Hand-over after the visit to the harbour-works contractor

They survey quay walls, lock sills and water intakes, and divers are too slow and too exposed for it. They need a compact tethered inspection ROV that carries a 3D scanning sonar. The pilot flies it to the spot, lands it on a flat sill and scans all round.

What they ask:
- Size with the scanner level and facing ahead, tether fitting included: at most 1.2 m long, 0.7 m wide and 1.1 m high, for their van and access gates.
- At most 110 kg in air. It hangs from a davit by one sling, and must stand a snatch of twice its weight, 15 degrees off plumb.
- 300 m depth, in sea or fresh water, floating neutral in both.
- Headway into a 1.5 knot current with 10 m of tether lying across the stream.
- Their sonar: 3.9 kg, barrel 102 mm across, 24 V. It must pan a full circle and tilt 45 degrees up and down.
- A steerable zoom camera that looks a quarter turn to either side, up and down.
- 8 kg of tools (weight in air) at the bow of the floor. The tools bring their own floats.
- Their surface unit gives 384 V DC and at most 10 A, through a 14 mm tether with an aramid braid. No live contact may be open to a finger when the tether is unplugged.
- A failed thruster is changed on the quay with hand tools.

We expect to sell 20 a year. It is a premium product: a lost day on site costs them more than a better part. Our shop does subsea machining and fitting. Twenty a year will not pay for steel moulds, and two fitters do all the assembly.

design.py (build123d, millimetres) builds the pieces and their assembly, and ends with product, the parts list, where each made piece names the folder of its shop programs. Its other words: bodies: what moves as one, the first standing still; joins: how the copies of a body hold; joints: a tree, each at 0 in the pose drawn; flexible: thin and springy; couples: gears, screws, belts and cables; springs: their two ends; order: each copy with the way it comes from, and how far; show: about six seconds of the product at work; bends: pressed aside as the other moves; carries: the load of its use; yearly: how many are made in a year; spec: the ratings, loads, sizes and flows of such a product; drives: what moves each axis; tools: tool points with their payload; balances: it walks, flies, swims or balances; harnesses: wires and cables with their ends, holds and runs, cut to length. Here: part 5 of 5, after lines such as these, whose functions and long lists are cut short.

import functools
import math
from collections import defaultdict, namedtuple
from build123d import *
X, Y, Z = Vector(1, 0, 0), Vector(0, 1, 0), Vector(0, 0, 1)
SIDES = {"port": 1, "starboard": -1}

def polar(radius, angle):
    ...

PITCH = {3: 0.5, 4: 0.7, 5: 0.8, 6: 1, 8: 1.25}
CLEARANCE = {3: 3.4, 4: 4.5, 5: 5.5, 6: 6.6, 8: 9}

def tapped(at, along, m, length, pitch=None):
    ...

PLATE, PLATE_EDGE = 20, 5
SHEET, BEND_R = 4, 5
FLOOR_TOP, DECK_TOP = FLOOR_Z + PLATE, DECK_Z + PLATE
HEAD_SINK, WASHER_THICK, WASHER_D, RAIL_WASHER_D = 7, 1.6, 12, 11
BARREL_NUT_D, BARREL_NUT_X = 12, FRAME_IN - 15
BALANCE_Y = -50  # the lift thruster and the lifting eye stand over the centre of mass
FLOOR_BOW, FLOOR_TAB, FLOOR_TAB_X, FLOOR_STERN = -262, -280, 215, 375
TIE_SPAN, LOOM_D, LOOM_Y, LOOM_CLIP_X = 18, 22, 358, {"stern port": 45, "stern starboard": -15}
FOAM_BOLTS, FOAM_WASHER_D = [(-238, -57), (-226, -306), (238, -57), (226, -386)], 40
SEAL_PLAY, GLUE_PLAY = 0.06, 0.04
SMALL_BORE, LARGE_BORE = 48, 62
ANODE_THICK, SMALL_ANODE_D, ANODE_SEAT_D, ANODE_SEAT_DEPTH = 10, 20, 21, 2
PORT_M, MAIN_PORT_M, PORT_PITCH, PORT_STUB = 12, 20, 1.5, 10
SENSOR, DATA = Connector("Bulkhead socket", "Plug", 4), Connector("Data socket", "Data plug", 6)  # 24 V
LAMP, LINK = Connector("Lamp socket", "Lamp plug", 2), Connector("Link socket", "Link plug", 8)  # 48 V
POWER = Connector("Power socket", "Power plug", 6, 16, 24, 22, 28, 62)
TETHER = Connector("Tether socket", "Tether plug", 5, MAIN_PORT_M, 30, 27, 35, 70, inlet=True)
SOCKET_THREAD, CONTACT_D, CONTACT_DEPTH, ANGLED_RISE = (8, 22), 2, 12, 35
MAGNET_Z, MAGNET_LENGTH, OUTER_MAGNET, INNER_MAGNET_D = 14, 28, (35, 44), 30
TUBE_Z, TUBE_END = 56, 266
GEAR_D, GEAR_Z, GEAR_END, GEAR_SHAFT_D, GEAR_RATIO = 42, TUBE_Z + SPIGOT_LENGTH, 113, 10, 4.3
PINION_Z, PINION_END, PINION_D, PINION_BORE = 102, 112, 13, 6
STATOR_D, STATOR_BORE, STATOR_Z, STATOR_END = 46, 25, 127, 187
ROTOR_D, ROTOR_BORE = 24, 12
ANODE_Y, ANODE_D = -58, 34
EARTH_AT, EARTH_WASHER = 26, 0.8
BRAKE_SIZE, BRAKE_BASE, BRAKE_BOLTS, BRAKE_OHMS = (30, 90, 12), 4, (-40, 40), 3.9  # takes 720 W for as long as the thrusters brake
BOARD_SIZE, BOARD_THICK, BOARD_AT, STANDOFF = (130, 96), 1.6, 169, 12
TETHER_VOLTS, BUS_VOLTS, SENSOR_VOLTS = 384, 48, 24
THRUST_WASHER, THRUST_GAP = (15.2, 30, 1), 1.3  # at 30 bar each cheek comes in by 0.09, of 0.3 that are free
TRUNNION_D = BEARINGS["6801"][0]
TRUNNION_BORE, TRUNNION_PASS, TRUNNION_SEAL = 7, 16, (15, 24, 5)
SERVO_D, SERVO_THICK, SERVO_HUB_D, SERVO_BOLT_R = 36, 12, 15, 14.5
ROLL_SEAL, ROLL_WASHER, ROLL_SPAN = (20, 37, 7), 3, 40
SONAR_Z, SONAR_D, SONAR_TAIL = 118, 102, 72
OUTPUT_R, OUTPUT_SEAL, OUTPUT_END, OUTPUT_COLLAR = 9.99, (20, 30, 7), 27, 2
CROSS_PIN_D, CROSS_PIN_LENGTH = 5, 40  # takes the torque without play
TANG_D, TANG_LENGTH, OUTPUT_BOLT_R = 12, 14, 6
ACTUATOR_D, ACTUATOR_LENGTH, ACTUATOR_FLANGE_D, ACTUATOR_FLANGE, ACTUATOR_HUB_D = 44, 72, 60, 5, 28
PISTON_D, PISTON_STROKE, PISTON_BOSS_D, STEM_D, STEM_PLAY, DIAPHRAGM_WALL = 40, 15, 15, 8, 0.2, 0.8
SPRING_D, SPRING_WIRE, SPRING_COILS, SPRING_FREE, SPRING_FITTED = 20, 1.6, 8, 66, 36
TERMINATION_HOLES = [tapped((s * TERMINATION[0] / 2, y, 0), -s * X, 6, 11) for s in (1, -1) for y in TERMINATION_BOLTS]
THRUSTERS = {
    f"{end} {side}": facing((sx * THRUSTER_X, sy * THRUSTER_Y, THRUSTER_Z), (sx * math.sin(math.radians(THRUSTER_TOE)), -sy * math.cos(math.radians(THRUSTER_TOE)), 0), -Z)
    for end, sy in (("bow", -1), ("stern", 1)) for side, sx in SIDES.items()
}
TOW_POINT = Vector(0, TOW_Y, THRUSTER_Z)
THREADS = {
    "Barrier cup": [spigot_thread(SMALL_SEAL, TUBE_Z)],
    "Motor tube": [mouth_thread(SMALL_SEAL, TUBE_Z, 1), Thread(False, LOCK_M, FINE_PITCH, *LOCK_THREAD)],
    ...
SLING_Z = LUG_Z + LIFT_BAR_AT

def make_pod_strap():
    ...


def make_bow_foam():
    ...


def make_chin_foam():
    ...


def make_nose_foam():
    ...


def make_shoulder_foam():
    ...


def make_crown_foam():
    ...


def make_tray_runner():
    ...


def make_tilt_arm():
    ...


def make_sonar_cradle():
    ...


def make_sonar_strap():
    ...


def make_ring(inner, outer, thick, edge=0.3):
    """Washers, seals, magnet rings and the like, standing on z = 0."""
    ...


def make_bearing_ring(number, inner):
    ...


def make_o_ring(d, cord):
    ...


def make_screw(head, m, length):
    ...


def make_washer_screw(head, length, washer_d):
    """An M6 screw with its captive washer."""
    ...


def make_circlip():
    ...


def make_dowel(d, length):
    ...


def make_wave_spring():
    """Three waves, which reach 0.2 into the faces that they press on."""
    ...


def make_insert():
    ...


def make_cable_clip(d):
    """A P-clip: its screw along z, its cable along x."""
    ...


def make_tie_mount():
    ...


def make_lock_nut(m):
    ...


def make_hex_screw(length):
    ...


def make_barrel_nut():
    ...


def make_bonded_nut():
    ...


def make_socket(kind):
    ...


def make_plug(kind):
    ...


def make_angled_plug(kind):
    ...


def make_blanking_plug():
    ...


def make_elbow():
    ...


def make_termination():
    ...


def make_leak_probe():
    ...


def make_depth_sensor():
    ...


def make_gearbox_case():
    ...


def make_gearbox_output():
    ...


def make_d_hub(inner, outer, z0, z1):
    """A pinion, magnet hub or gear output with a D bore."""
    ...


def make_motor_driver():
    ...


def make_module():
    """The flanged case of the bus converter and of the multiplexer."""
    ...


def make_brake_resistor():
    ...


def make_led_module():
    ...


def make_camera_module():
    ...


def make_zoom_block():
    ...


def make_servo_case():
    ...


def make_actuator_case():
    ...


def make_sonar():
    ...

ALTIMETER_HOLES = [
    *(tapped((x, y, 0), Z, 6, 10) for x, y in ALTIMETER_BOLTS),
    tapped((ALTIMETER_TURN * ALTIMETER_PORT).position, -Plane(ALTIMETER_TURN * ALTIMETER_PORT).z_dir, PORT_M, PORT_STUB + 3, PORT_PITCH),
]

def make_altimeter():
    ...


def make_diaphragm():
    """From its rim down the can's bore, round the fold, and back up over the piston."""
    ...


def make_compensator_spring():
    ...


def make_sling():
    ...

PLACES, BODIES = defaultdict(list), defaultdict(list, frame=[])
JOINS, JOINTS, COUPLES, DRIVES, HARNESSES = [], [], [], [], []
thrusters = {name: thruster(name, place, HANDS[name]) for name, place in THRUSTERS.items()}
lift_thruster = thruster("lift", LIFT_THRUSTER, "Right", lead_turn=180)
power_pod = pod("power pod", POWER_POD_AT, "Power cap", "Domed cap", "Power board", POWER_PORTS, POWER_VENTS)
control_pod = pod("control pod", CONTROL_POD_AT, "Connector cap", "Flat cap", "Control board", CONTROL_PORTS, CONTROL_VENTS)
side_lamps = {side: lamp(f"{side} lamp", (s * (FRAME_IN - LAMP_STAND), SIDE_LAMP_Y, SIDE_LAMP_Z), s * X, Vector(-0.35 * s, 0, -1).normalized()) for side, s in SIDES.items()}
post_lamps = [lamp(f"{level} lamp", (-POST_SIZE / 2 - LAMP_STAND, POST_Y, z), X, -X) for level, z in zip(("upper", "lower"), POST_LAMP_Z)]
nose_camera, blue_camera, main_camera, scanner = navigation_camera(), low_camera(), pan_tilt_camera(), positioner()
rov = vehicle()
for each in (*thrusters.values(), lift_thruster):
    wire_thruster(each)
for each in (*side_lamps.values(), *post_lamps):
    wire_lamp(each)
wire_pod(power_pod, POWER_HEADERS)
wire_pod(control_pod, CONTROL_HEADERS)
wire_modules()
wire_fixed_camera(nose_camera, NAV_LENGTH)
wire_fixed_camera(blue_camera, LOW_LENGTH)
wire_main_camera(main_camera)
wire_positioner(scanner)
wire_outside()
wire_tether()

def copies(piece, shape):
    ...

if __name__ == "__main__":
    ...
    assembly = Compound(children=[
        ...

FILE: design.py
        *copies("Tilt arm", make_tilt_arm()),  # Tilt arm
        *copies("Sonar cradle", make_sonar_cradle()),  # Sonar cradle
        *copies("Sonar strap", make_sonar_strap()),  # Sonar strap
        *copies("Tray runner", make_tray_runner()),  # Tray runner
        *copies("Pod strap", make_pod_strap()),  # Pod strap
        *copies("Crown foam", make_crown_foam()),  # Crown foam
        *copies("Bow foam", make_bow_foam()),  # Bow foam
        *copies("Nose foam", make_nose_foam()),  # Nose foam
        *copies("Shoulder foam", make_shoulder_foam()),  # Shoulder foam
        *copies("Chin foam", make_chin_foam()),  # Chin foam
        *copies("Motor stator", make_ring(STATOR_BORE, STATOR_D - GLUE_PLAY, STATOR_END - STATOR_Z, 0.5)),  # Motor stator
        *copies("Motor rotor", make_ring(ROTOR_BORE, ROTOR_D, STATOR_END - STATOR_Z - 10)),  # Motor rotor
        *copies("Motor driver", make_motor_driver()),  # Motor driver
        *copies("Gearbox case", make_gearbox_case()),  # Gearbox case
        *copies("Gearbox output", make_gearbox_output()),  # Gearbox output
        *copies("Sun pinion", make_d_hub(PINION_BORE, PINION_D, PINION_Z, PINION_END)),  # Sun pinion
        *copies("Inner magnet ring", make_d_hub(GEAR_SHAFT_D, INNER_MAGNET_D, MAGNET_Z, MAGNET_Z + MAGNET_LENGTH)),  # Inner magnet ring
        *copies("Outer magnet ring", make_ring(*OUTER_MAGNET, MAGNET_LENGTH)),  # Outer magnet ring
        *copies("Bus converter", make_module()),  # Bus converter
        *copies("Multiplexer", make_module()),  # Multiplexer
        *copies("Brake resistor", make_brake_resistor()),  # Brake resistor
        *copies("Bulkhead socket", make_socket(SENSOR)),  # Bulkhead socket
        *copies("Plug", make_plug(SENSOR)),  # Plug
        *copies("Data socket", make_socket(DATA)),  # Data socket
        *copies("Data plug", make_plug(DATA)),  # Data plug
        *copies("Angled plug", make_angled_plug(DATA)),  # Angled plug
        *copies("Lamp socket", make_socket(LAMP)),  # Lamp socket
        *copies("Lamp plug", make_plug(LAMP)),  # Lamp plug
        *copies("Link socket", make_socket(LINK)),  # Link socket
        *copies("Link plug", make_plug(LINK)),  # Link plug
        *copies("Power socket", make_socket(POWER)),  # Power socket
        *copies("Power plug", make_plug(POWER)),  # Power plug
        *copies("Tether socket", make_socket(TETHER)),  # Tether socket
        *copies("Tether plug", make_plug(TETHER)),  # Tether plug
        *copies("Vent plug", make_blanking_plug()),  # Vent plug
        *copies("Elbow penetrator", make_elbow()),  # Elbow penetrator
        *copies("Tether termination", make_termination()),  # Tether termination
        *copies("Leak probe", make_leak_probe()),  # Leak probe
        *copies("Depth sensor", make_depth_sensor()),  # Depth sensor
        *copies("Anode", make_ring(CLEARANCE[5], ANODE_D, ANODE_THICK)),  # Anode
        *copies("Small anode", make_ring(CLEARANCE[4], SMALL_ANODE_D, ANODE_THICK, 1)),  # Small anode
        *copies("LED module", make_led_module()),  # LED module
        *copies("Camera module", make_camera_module()),  # Camera module
        *copies("Zoom block", make_zoom_block()),  # Zoom block
        *copies("Servo case", make_servo_case()),  # Servo case
        *copies("Servo output", make_d_hub(TRUNNION_D + GLUE_PLAY, SERVO_HUB_D, 0, SERVO_THICK)),  # Servo output
        *copies("Actuator case", make_actuator_case()),  # Actuator case
        *copies("Actuator output", make_d_hub(TANG_D, ACTUATOR_HUB_D, 0, TANG_LENGTH + 2)),  # Actuator output
        *copies("Diaphragm", make_diaphragm()),  # Diaphragm
        *copies("Compensator spring", make_compensator_spring()),  # Compensator spring
        *copies("Sonar", make_sonar()),  # Sonar
        *copies("Altimeter", make_altimeter()),  # Altimeter
        *copies("Lifting sling", make_sling()),  # Lifting sling
        *copies("Cable clip 22", make_cable_clip(LOOM_D)),  # Cable clip 22
        *copies("Tie mount", make_tie_mount()),  # Tie mount
        *copies("Thrust washer", make_ring(*THRUST_WASHER)),  # Thrust washer
        *copies("Screw plug", make_screw("set", 8, 8)),  # Screw plug
        *copies("Circlip", make_circlip()),  # Circlip
        *copies("Dowel 3x10", make_dowel(3, 10)),  # Dowel 3x10
        *copies("Dowel 5x20", make_dowel(5, 20)),  # Dowel 5x20
        *copies("Cross pin", make_ring(3, CROSS_PIN_D + 0.05, CROSS_PIN_LENGTH, 0.4)),  # Cross pin
        *copies("Wave spring", make_wave_spring()),  # Wave spring
        *copies("Shaft seal 15", make_ring(*TRUNNION_SEAL)),  # Shaft seal 15
        *copies("Shaft seal 20", make_ring(*OUTPUT_SEAL)),  # Shaft seal 20
        *copies("Roll seal", make_ring(*ROLL_SEAL)),  # Roll seal
        *copies("Bearing 608 inner ring", make_bearing_ring("608", inner=True)),  # Bearing 608 inner ring
        *copies("Bearing 608 outer ring", make_bearing_ring("608", inner=False)),  # Bearing 608 outer ring
        *copies("Bearing 6801 inner ring", make_bearing_ring("6801", inner=True)),  # Bearing 6801 inner ring
        *copies("Bearing 6801 outer ring", make_bearing_ring("6801", inner=False)),  # Bearing 6801 outer ring
        *copies("Bearing 6002 inner ring", make_bearing_ring("6002", inner=True)),  # Bearing 6002 inner ring
        *copies("Bearing 6002 outer ring", make_bearing_ring("6002", inner=False)),  # Bearing 6002 outer ring
        *copies("Bearing 6004 inner ring", make_bearing_ring("6004", inner=True)),  # Bearing 6004 inner ring
        *copies("Bearing 6004 outer ring", make_bearing_ring("6004", inner=False)),  # Bearing 6004 outer ring
        *copies("O-ring 7x1.5", make_o_ring(7, 1.5)),  # O-ring 7x1.5
        *copies("O-ring 18x2", make_o_ring(18, 2)),  # O-ring 18x2
        *copies("O-ring 28x2", make_o_ring(28, 2)),  # O-ring 28x2
        *copies("O-ring 36x2", make_o_ring(36, 2)),  # O-ring 36x2
        *copies("O-ring 40x2", make_o_ring(40, 2)),  # O-ring 40x2
        *copies("O-ring 46x2", make_o_ring(46, 2)),  # O-ring 46x2
        *copies("O-ring 48x2", make_o_ring(48, 2)),  # O-ring 48x2
        *copies("O-ring 51x2", make_o_ring(51, 2)),  # O-ring 51x2
        *copies("O-ring 56x2", make_o_ring(56, 2)),  # O-ring 56x2
        *copies("O-ring 64x2", make_o_ring(64, 2)),  # O-ring 64x2
        *copies("O-ring 78x2", make_o_ring(78, 2)),  # O-ring 78x2
        *copies("O-ring 153x3", make_o_ring(153, 3)),  # O-ring 153x3
        *copies("Button screw M4x6", make_screw("button", 4, 6)),  # Button screw M4x6
        *copies("Button screw M4x16", make_screw("button", 4, 16)),  # Button screw M4x16
        *copies("Button screw M5x12", make_screw("button", 5, 12)),  # Button screw M5x12
        *copies("Button screw M6x35", make_screw("button", 6, 35)),  # Button screw M6x35
        *copies("Frame screw M6x30", make_washer_screw("button", 30, WASHER_D)),  # Frame screw M6x30
        *copies("Frame screw M6x35", make_washer_screw("button", 35, WASHER_D)),  # Frame screw M6x35
        *copies("Frame screw M6x45", make_washer_screw("button", 45, WASHER_D)),  # Frame screw M6x45
        *copies("Rail screw M6x20", make_washer_screw("cap", 20, RAIL_WASHER_D)),  # Rail screw M6x20
        *copies("Rail screw M6x50", make_washer_screw("cap", 50, RAIL_WASHER_D)),  # Rail screw M6x50
        *copies("Cap screw M3x8", make_screw("cap", 3, 8)),  # Cap screw M3x8
        *copies("Cap screw M3x12", make_screw("cap", 3, 12)),  # Cap screw M3x12
        *copies("Cap screw M4x12", make_screw("cap", 4, 12)),  # Cap screw M4x12
        *copies("Cap screw M4x16", make_screw("cap", 4, 16)),  # Cap screw M4x16
        *copies("Cap screw M4x20", make_screw("cap", 4, 20)),  # Cap screw M4x20
        *copies("Cap screw M5x16", make_screw("cap", 5, 16)),  # Cap screw M5x16
        *copies("Cap screw M5x25", make_screw("cap", 5, 25)),  # Cap screw M5x25
        *copies("Cap screw M5x30", make_screw("cap", 5, 30)),  # Cap screw M5x30
        *copies("Cap screw M6x12", make_screw("cap", 6, 12)),  # Cap screw M6x12
        *copies("Cap screw M6x14", make_screw("cap", 6, 14)),  # Cap screw M6x14
        *copies("Cap screw M6x16", make_screw("cap", 6, 16)),  # Cap screw M6x16
        *copies("Cap screw M6x20", make_screw("cap", 6, 20)),  # Cap screw M6x20
        *copies("Cap screw M6x30", make_screw("cap", 6, 30)),  # Cap screw M6x30
        *copies("Cap screw M6x40", make_screw("cap", 6, 40)),  # Cap screw M6x40
        *copies("Cap screw M6x45", make_screw("cap", 6, 45)),  # Cap screw M6x45
        *copies("Cap screw M6x65", make_screw("cap", 6, 65)),  # Cap screw M6x65
        *copies("Cap screw M8x30", make_screw("cap", 8, 30)),  # Cap screw M8x30
        *copies("Cap screw M8x80", make_screw("cap", 8, 80)),  # Cap screw M8x80
        *copies("Cap screw M8x90", make_screw("cap", 8, 90)),  # Cap screw M8x90
        *copies("Hex screw M8x100", make_hex_screw(100)),  # Hex screw M8x100
        *copies("Hex screw M8x120", make_hex_screw(120)),  # Hex screw M8x120
        *copies("Countersunk screw M3x8", make_screw("countersunk", 3, 8)),  # Countersunk screw M3x8
        *copies("Countersunk screw M4x12", make_screw("countersunk", 4, 12)),  # Countersunk screw M4x12
        *copies("Washer M6", make_ring(6.4, WASHER_D, WASHER_THICK, 0.1)),  # Washer M6
        *copies("Washer M20", make_ring(21, ROLL_SEAL[1], ROLL_WASHER, 0.1)),  # Washer M20
        *copies("Wide washer M8", make_ring(8.4, FOAM_WASHER_D, 2, 0.1)),  # Wide washer M8
        *copies("Duct screw", make_screw("countersunk", 4, 25)),  # Duct screw
        *copies("Propeller screw", make_screw("button", 5, 12)),  # Propeller screw
        *copies("Wide washer M6", make_ring(6.4, 18, WASHER_THICK, 0.1)),  # Wide washer M6
        *copies("Earth screw", make_screw("cap", 4, 6)),  # Earth screw
        *copies("Lock washer M4", make_ring(4.3, 8, EARTH_WASHER, 0.1)),  # Lock washer M4
        *copies("Lock nut M4", make_lock_nut(4)),  # Lock nut M4
        *copies("Lock nut M6", make_lock_nut(6)),  # Lock nut M6
        *copies("Lock nut M8", make_lock_nut(8)),  # Lock nut M8
        *copies("Barrel nut", make_barrel_nut()),  # Barrel nut
        *copies("Insert M8", make_insert()),  # Insert M8
        *copies("Bonded nut", make_bonded_nut()),  # Bonded nut
        *copies("Standoff", make_ring(3, 4.2, STANDOFF, 0.1)),  # Standoff
    ])


# ---------------------------------------------------------------- Product

ALUMINIUM, STAINLESS, ACETAL, LAMINATE = "aluminium 6061-T6", "stainless steel 316", "acetal (POM)", "phenolic laminate"
WHITE, YELLOW, BLACK, STEEL = "#e4e7e6 plastic", "#e9ae0c plastic", "#1b1b1e plastic", "stainless steel"
ANODISED, GREY, BLUE = "black anodised", "#8b8b8a anodised", "#1c2584 anodised"
MOTOR = "frameless brushless motor 46 x 60, 48 V 720 W, 0.5 N m at 12000 rpm, with Hall sensors"
GEARBOX = "planetary gearbox 42 mm, one stage 4.3:1, 3 N m, with two dowel holes"
SERVO = "flat hollow-shaft servo gearmotor 24 V 5 W, 300:1, 1.1 N m, with slip clutch 2 N m, potentiometer and two RS-485 chain sockets"
ACTUATOR = "brushless servo actuator 24 V 18 W with strain wave reducer 100:1, 13.6 N m, absolute encoder and RS-485 driver"
MICRO = "micro circular, 5 A a contact"


def thread(male, d, pitch, start, end):
    return {"male": male, "d": d, "pitch": pitch, "from": [0, 0, start], "to": [0, 0, end]}


def stub(m):
    return thread(True, m, PORT_PITCH, 0, -PORT_STUB)


def tapped_threads(holes):
    return [{"male": False, "d": h.tap, "pitch": h.pitch, "from": list(h.at), "to": list(h.at + h.along * h.tap_depth)} for h in holes]


def made(name, material, finish):
    threads = [thread(*t) for t in THREADS.get(name, [])]
    return {name: {"folder": name.lower().replace(" ", "_"), "material": material, "finish": finish, **({"threads": threads} if threads else {})}}


def bought(what, finish, grams, *threads):
    return {"bought": what, "finish": finish, "grams": grams, **({"threads": list(threads)} if threads else {})}


def cable_plug(kind, rating, grams):
    return bought(f"wet-mate cable plug, {kind.contacts} contacts, {rating}, with locking sleeve", "#b3202a plastic", grams, thread(False, kind.d, PORT_PITCH, *SOCKET_THREAD))


def connector_pair(kind, rating, socket_grams, plug_grams):
    what = f"wet-mate bulkhead connector, {kind.contacts} contacts, {rating}, stainless 316, with face O-ring"
    return {kind.socket: bought(what, STEEL, socket_grams, stub(kind.m), thread(True, kind.d, PORT_PITCH, *SOCKET_THREAD[::-1])), kind.plug: cable_plug(kind, rating, plug_grams)}


def stainless(what):
    return {"bought": what, "material": STAINLESS, "finish": STEEL}


def washer_screw(head, length, washer_d):
    return {**stainless(f"{head} screw M6 x {length} with captive {washer_d} mm washer"), "threads": [thread(True, 6, PITCH[6], -WASHER_THICK, -length)]}


def rubber(what):
    return {"bought": what, "material": "rubber NBR", "finish": "black rubber"}


def propellers(turn):
    return {f"{name} propeller": turn for name in [*THRUSTERS, "lift"]}


product = {
    "name": "Observation ROV with 3D scanning sonar",
    "yearly": 20,
    "pieces": {
        **made("Side frame", "PP", WHITE),
        **made("Port rail", "PP", WHITE),
        **made("Starboard rail", "PP", WHITE),
        **made("Deck", "PP", WHITE),
        **made("Floor", "PP", WHITE),
        **made("Fender", "PP", WHITE),
        **made("Bumper", "rubber EPDM", "black rubber"),
        **made("Skid", STAINLESS, STEEL),
        **made("Post", STAINLESS, STEEL),
        **made("Post flange", STAINLESS, STEEL),
        **made("Lifting lug", STAINLESS, STEEL),
        **made("Lifting bar", STAINLESS, STEEL),
        **made("Lifting leg", STAINLESS, STEEL),
        **made("Lifting foot", STAINLESS, STEEL),
        **made("Thruster guard", STAINLESS, STEEL),
        **made("Cross beam", ALUMINIUM, GREY),
        **made("Thruster bracket", STAINLESS, STEEL),
        **made("Ballast plate", STAINLESS, STEEL),
        **made("Thruster saddle", ACETAL, BLACK),
        **made("Saddle cap", ACETAL, BLACK),
        **made("Pod cradle", ACETAL, BLACK),
        **made("Pod hanger", ACETAL, BLACK),
        **made("Camera saddle", ACETAL, BLACK),
        **made("Navigation saddle", ACETAL, BLACK),
        **made("Low camera saddle", ACETAL, BLACK),
        **made("Lamp clamp", ALUMINIUM, ANODISED),
        **made("Tow cheek", STAINLESS, STEEL),
        **made("Fairing", "ASA", YELLOW),
        **made("Recess liner", "ASA", YELLOW),
        **made("Notch liner", "ASA", YELLOW),
        **made("Lower foam", "foam", "black foam"),  # rigid closed-cell buoyancy foam of 250 kg/m3
        **made("Foam strip", "foam", "black foam"),  # rigid closed-cell buoyancy foam of 250 kg/m3
        **made("Middle foam", "foam", "black foam"),  # rigid closed-cell buoyancy foam of 250 kg/m3
        **made("Upper foam", "foam", "black foam"),  # rigid closed-cell buoyancy foam of 250 kg/m3
        **made("Duct", "HDPE", "#1a62b4 plastic"),
        **made("Strut ring", "PA12", BLACK),
        **made("Right propeller", "PA12", BLACK),
        **made("Left propeller", "PA12", BLACK),
        **made("Hub sleeve", STAINLESS, STEEL),
        **made("Propeller bush", LAMINATE, BLACK),
        **made("Steady bush", LAMINATE, BLACK),
        **made("Thrust disc", STAINLESS, "blackened steel"),
        **made("Barrier cup", STAINLESS, STEEL),
        **made("Motor tube", ALUMINIUM, ANODISED),
        **made("Rotor shaft", STAINLESS, STEEL),
        **made("Bearing shield", ALUMINIUM, "aluminium"),
        **made("Lock ring", STAINLESS, STEEL),
        **made("Small tail cap", ALUMINIUM, ANODISED),
        **made("Navigation tail cap", STAINLESS, STEEL),
        **made("Large tail cap", ALUMINIUM, ANODISED),
        **made("Pod tube", ALUMINIUM, GREY),
        **made("Connector cap", ALUMINIUM, GREY),
        **made("Power cap", ALUMINIUM, GREY),
        **made("Flat cap", ALUMINIUM, GREY),
        **made("Domed cap", ALUMINIUM, GREY),
        **made("Tray", "aluminium 5052-H32", "aluminium"),
        **made("Power board", "FR4", "green"),
        **made("Control board", "FR4", "green"),
        **made("Lamp body", ALUMINIUM, ANODISED),
        **made("Lamp cap", "PA12", WHITE),
        **made("Window", "acrylic", "clear"),
        **made("Window ring", ACETAL, BLACK),
        **made("Navigation camera body", STAINLESS, STEEL),
        **made("Low camera body", ALUMINIUM, BLUE),
        **made("Bezel", ALUMINIUM, BLUE),
        **made("Camera head", ALUMINIUM, ANODISED),
        **made("Camera head lid", ALUMINIUM, ANODISED),
        **made("Port window", "acrylic", "clear"),
        **made("Port retainer", ALUMINIUM, ANODISED),
        **made("Cheek", ALUMINIUM, ANODISED),
        **made("Cheek dome", ALUMINIUM, ANODISED),
        **made("Fork hub", ALUMINIUM, ANODISED),
        **made("Seal sleeve", STAINLESS, STEEL),
        **made("Roll shaft", STAINLESS, STEEL),
        **made("Bearing spacer", ALUMINIUM, "aluminium"),
        **made("Camera barrel", ALUMINIUM, ANODISED),
        **made("Cross housing", ALUMINIUM, ANODISED),
        **made("Pan barrel", ALUMINIUM, ANODISED),
        **made("Drive nose", ALUMINIUM, ANODISED),
        **made("Output shaft", STAINLESS, STEEL),
        **made("Compensator can", ALUMINIUM, ANODISED),
        **made("Compensator piston", ACETAL, BLACK),
        **made("Pedestal", ALUMINIUM, ANODISED),
        **made("Tilt arm", ALUMINIUM, ANODISED),
        **made("Sonar cradle", ALUMINIUM, ANODISED),
        **made("Sonar strap", ALUMINIUM, ANODISED),
        **made("Tray runner", ACETAL, BLACK),
        **made("Pod strap", ACETAL, BLACK),
        **made("Crown foam", "foam", "black foam"),  # rigid closed-cell buoyancy foam of 250 kg/m3
        **made("Bow foam", "foam", "black foam"),  # rigid closed-cell buoyancy foam of 250 kg/m3
        **made("Nose foam", "foam", "black foam"),  # rigid closed-cell buoyancy foam of 250 kg/m3
        **made("Shoulder foam", "foam", "black foam"),  # rigid closed-cell buoyancy foam of 250 kg/m3
        **made("Chin foam", "foam", "black foam"),  # rigid closed-cell buoyancy foam of 250 kg/m3
        "Motor stator": bought(MOTOR, "copper", 400),
        "Motor rotor": bought(MOTOR, "steel", 125),
        "Motor driver": bought("potted brushless motor driver 48 V 20 A, Hall inputs, RS-485", BLACK, 45),
        "Gearbox case": bought(GEARBOX, "steel", 230),
        "Gearbox output": bought(GEARBOX, "steel", 110),
        "Sun pinion": bought(GEARBOX, "steel", 8),
        "Inner magnet ring": bought("inner magnet rotor of a magnetic coupling 2.7 N m, SmCo", STEEL, 135),
        "Outer magnet ring": bought("outer magnet rotor of a magnetic coupling 2.7 N m, SmCo, clad in stainless 316", STEEL, 120),
        "Bus converter": bought("isolated DC-DC bus converter 384 V to 48 V 4 kW with fuse, input filter of at most 10 uF and 47 kilohm bleed resistor", "aluminium", 260),
        "Multiplexer": bought("video and Ethernet multiplexer with VDSL modem, 24 V 8 W", "aluminium", 180),
        "Brake resistor": bought(f"aluminium-housed braking resistor {BRAKE_OHMS} ohm, 500 J a pulse, with thermal fuse and leads", "aluminium", 65),
        **connector_pair(SENSOR, MICRO, 45, 20),
        **connector_pair(DATA, MICRO, 45, 20),
        "Angled plug": cable_plug(DATA, f"{MICRO}, right-angle", 24),
        **connector_pair(LAMP, MICRO, 45, 20),
        **connector_pair(LINK, MICRO, 45, 20),
        **connector_pair(POWER, "standard circular, 10 A a contact, 50 A in all", 85, 38),
        **connector_pair(TETHER, "15 A a contact, 600 V, earth first, male on the bulkhead and female on the cable", 130, 65),
        "Vent plug": bought("vacuum test plug M12x1.5, stainless 316, with face O-ring", STEEL, 24, stub(PORT_M)),
        "Elbow penetrator": bought("moulded right-angle cable penetrator M12x1.5, stainless 316, with face O-ring", BLACK, 50, stub(PORT_M)),
        "Tether termination": bought("potted aramid strength termination 10 kN for 14 mm tether, stainless 316, with PUR bend restrictor", BLACK, 400, *tapped_threads(TERMINATION_HOLES)),
        "Leak probe": bought("two-pin water probe M6, nylon, with leads", BLACK, 3, thread(True, 6, PITCH[6], 0, -SHEET - 2)),
        "Depth sensor": bought("pressure sensor 40 bar, I2C 3.3 V, M20x1.5, stainless 316, with face O-ring", STEEL, 80, stub(MAIN_PORT_M)),
        "Anode": bought("zinc disc anode 34 x 10", "zinc", 63),
        "Small anode": bought("zinc disc anode 20 x 10", "zinc", 21),
        "LED module": bought("LED module 48 V 20 W, white, with lens and driver, on an aluminium base", WHITE, 15),
        "Camera module": bought("low-light bullet camera module 24 V 2 W", BLACK, 60),
        "Zoom block": bought("colour block camera, 10x zoom and focus by RS-485, 24 V 4 W", BLACK, 80),
        "Servo case": bought(SERVO, "aluminium", 50),
        "Servo output": bought(SERVO, "steel", 6),
        "Actuator case": bought(ACTUATOR, "steel", 480),
        "Actuator output": bought(ACTUATOR, "steel", 60),
        "Diaphragm": rubber(f"rolling diaphragm for cylinder {SMALL_BORE} and piston {PISTON_D}, stroke {2 * PISTON_STROKE}, NBR on fabric"),

        "Compensator spring": stainless(f"compression spring {SPRING_WIRE} x {SPRING_D} x {SPRING_FREE}, {SPRING_COILS} active coils, closed and ground, 1.1 N/mm"),
        "Sonar": bought("multibeam profiling sonar 1.35 MHz, 45 degree fan, 24 V 25 W", BLACK, 3900, *tapped_threads([tapped((0, SONAR_TAIL, 0), -Y, PORT_M, PORT_STUB + 2, PORT_PITCH)])),
        "Altimeter": bought("acoustic altimeter 24 V 2 W", BLACK, 1100, *tapped_threads(ALTIMETER_HOLES)),
        "Lifting sling": {**bought("polyester webbing sling 50 mm, 2 t, endless", "#17714a fabric", 420), "material": "fabric"},
        "Cable clip 22": stainless("P-clip for 22 mm cable"),
        "Tie mount": {**bought("saddle mount for a 4.8 mm cable tie, M4", BLACK, 1), "material": "PA6"},
        "Thrust washer": bought("PTFE thrust washer 15 x 30 x 1", BLACK, 1),
        "Screw plug": {**stainless("hex socket screw plug M8 x 8, coated with thread sealant for 50 bar"), "threads": [thread(True, 8, PITCH[8], 0, -8)]},
        "Circlip": {**stainless("circlip DIN 471 12 x 1"), "flexible": True},
        "Dowel 3x10": stainless("ISO2338 3x10"),
        "Dowel 5x20": stainless("ISO2338 5x20"),
        "Cross pin": stainless("coiled spring pin ISO 8750 5 x 40"),
        "Wave spring": {"bought": "wave spring washer for bearing 608, 16 x 21.6 x 0.25, 30 N", "material": "spring steel", "flexible": True},
        "Shaft seal 15": rubber("rotary shaft seal 15 x 24 x 5, NBR with a low-friction PTFE lip, 40 bar"),  # seals are drawn as fitted, without their oversize
        "Shaft seal 20": rubber("rotary shaft seal 20 x 30 x 7, NBR, with stainless spring and dirt lip, 0.5 bar"),
        "Roll seal": rubber("rotary shaft seal 20 x 37 x 7, NBR with a low-friction PTFE lip, 40 bar"),
        "Bearing 608 inner ring": {"bought": "BEARING 608"},
        "Bearing 608 outer ring": {"bought": "BEARING 608"},
        "Bearing 6801 inner ring": {"bought": "BEARING 6801"},
        "Bearing 6801 outer ring": {"bought": "BEARING 6801"},
        "Bearing 6002 inner ring": {"bought": "BEARING 6002"},
        "Bearing 6002 outer ring": {"bought": "BEARING 6002"},
        "Bearing 6004 inner ring": {"bought": "BEARING 6004"},
        "Bearing 6004 outer ring": {"bought": "BEARING 6004"},
        "O-ring 7x1.5": rubber("ORING 7x1.5"),
        "O-ring 18x2": rubber("ORING 18x2"),
        "O-ring 28x2": rubber("ORING 28x2"),
        "O-ring 36x2": rubber("ORING 36x2"),
        "O-ring 40x2": rubber("ORING 40x2"),
        "O-ring 46x2": rubber("ORING 46x2"),
        "O-ring 48x2": rubber("ORING 48x2"),
        "O-ring 51x2": rubber("ORING 51x2"),
        "O-ring 56x2": rubber("ORING 56x2"),
        "O-ring 64x2": rubber("ORING 64x2"),
        "O-ring 78x2": rubber("ORING 78x2"),
        "O-ring 153x3": rubber("ORING 153x3"),
        "Button screw M4x6": stainless("ISO7380 M4x6"),
        "Button screw M4x16": stainless("ISO7380 M4x16"),
        "Button screw M5x12": stainless("ISO7380 M5x12"),
        "Button screw M6x35": stainless("ISO7380 M6x35"),
        **{f"Frame screw M6x{length}": washer_screw("button head", length, WASHER_D) for length in (30, 35, 45)},
        **{f"Rail screw M6x{length}": washer_screw("socket cap", length, RAIL_WASHER_D) for length in (20, 50)},
        "Cap screw M3x8": stainless("ISO4762 M3x8"),
        "Cap screw M3x12": stainless("ISO4762 M3x12"),
        "Cap screw M4x12": stainless("ISO4762 M4x12"),
        "Cap screw M4x16": stainless("ISO4762 M4x16"),
        "Cap screw M4x20": stainless("ISO4762 M4x20"),
        "Cap screw M5x16": stainless("ISO4762 M5x16"),
        "Cap screw M5x25": stainless("ISO4762 M5x25"),
        "Cap screw M5x30": stainless("ISO4762 M5x30"),
        "Cap screw M6x12": stainless("ISO4762 M6x12"),
        "Cap screw M6x14": stainless("ISO4762 M6x14"),
        "Cap screw M6x16": stainless("ISO4762 M6x16"),
        "Cap screw M6x20": stainless("ISO4762 M6x20"),
        "Cap screw M6x30": stainless("ISO4762 M6x30"),
        "Cap screw M6x40": stainless("ISO4762 M6x40"),
        "Cap screw M6x45": stainless("ISO4762 M6x45"),
        "Cap screw M6x65": stainless("ISO4762 M6x65"),
        "Cap screw M8x30": stainless("ISO4762 M8x30"),
        "Cap screw M8x80": stainless("ISO4762 M8x80"),
        "Cap screw M8x90": stainless("ISO4762 M8x90"),
        "Hex screw M8x100": stainless("ISO4017 M8x100"),
        "Hex screw M8x120": stainless("ISO4017 M8x120"),
        "Countersunk screw M3x8": stainless("ISO10642 M3x8"),
        "Countersunk screw M4x12": stainless("ISO10642 M4x12"),
        "Washer M6": stainless("ISO7089 M6"),
        "Washer M20": stainless("ISO7089 M20"),
        "Wide washer M8": stainless("fender washer 8.4 x 40 x 2"),
        "Duct screw": {**stainless("countersunk thread-forming screw for plastics 4 x 25"), "threads": [thread(True, 4, -1.8, -2.5, -25)]},
        "Propeller screw": {**stainless("button head screw M5 x 12 with locking patch"), "threads": [thread(True, 5, PITCH[5], 0, -12)]},
        "Wide washer M6": stainless("washer ISO 7093 M6"),
        "Earth screw": stainless("ISO4762 M4x6"),
        "Lock washer M4": stainless("serrated lock washer DIN 6798 M4"),
        "Lock nut M4": stainless("ISO10511 M4"),
        "Lock nut M6": stainless("ISO7040 M6"),
        "Lock nut M8": stainless("ISO7040 M8"),
        "Barrel nut": {**stainless("barrel nut M6, 12 x 20"), "threads": tapped_threads([tapped((-BARREL_NUT_D / 2, 0, 0), X, 6, BARREL_NUT_D)])},
        "Insert M8": {**stainless("knurled press-in insert M8, 12 x 18, with a 22 mm flange"), "threads": [thread(False, 8, PITCH[8], 2, 2 - PLATE)]},
        "Bonded nut": {**stainless("bonding nut M6 on a 20 mm plate"), "threads": [thread(False, 6, 1, 0, 7)]},
        "Standoff": {"bought": "STANDOFF M3x12"},
    },
    "bodies": BODIES,
    "joins": JOINS,
    "joints": JOINTS,
    "couples": COUPLES,
    "drives": DRIVES,
    "springs": [scanner.spring],
    "bends": [[scanner.diaphragm, scanner.piston]],
    "tools": [{"on": "Floor-1", "at": [0, FLOOR_BOW, FLOOR_TOP], "payload_kg": 8}],  # in air; a payload brings its own foam
    "balances": True,
    "harnesses": HARNESSES,
    "order": rov.steps,
    "show": [
        {"move": {f"{name} lamp cap": 45 for name in (*SIDES, "upper", "lower")}, "seconds": 0.5},
        {"move": {**propellers(720), "camera swing": 50, "scanner tilt": 20}, "seconds": 1.5},
        {"light": True, "seconds": 0.3},
        {"move": {**propellers(1440), "camera swing": -45, "scanner pan": -120}, "seconds": 1.5},
        {"move": {**propellers(2520), "camera roll": 90, "scanner pan": 120, "scanner tilt": -25}, "seconds": 2.5},
        {"move": {**propellers(3240), "camera roll": 0, "camera swing": 0, "scanner pan": 0, "scanner tilt": 0}, "seconds": 1.5},
    ],
    "carries": [{"on": ["Floor-1"], "newtons": 80}],
    "spec": {
        "grams": 80000,
        "volts": TETHER_VOLTS, "watts": 3840, "ip": 68,
        "loads": [
            *({"on": unit.tube, "newtons": 170, "way": unit.way(Z), "at": unit.point((0, 0, TUBE_Z))} for unit in (thrusters["bow port"], lift_thruster)),
            {"on": rov.termination, "newtons": 630, "way": [0, 1, 0], "at": list(TOW_POINT)},
            *({"on": "Lifting bar-1", "newtons": 2000, "way": [0, *polar(1, angle)], "at": [0, BALANCE_Y, SLING_Z]} for angle in (90, 75)),  # a snatch at 2 g, plumb and 15 degrees off
        ],
    },
}
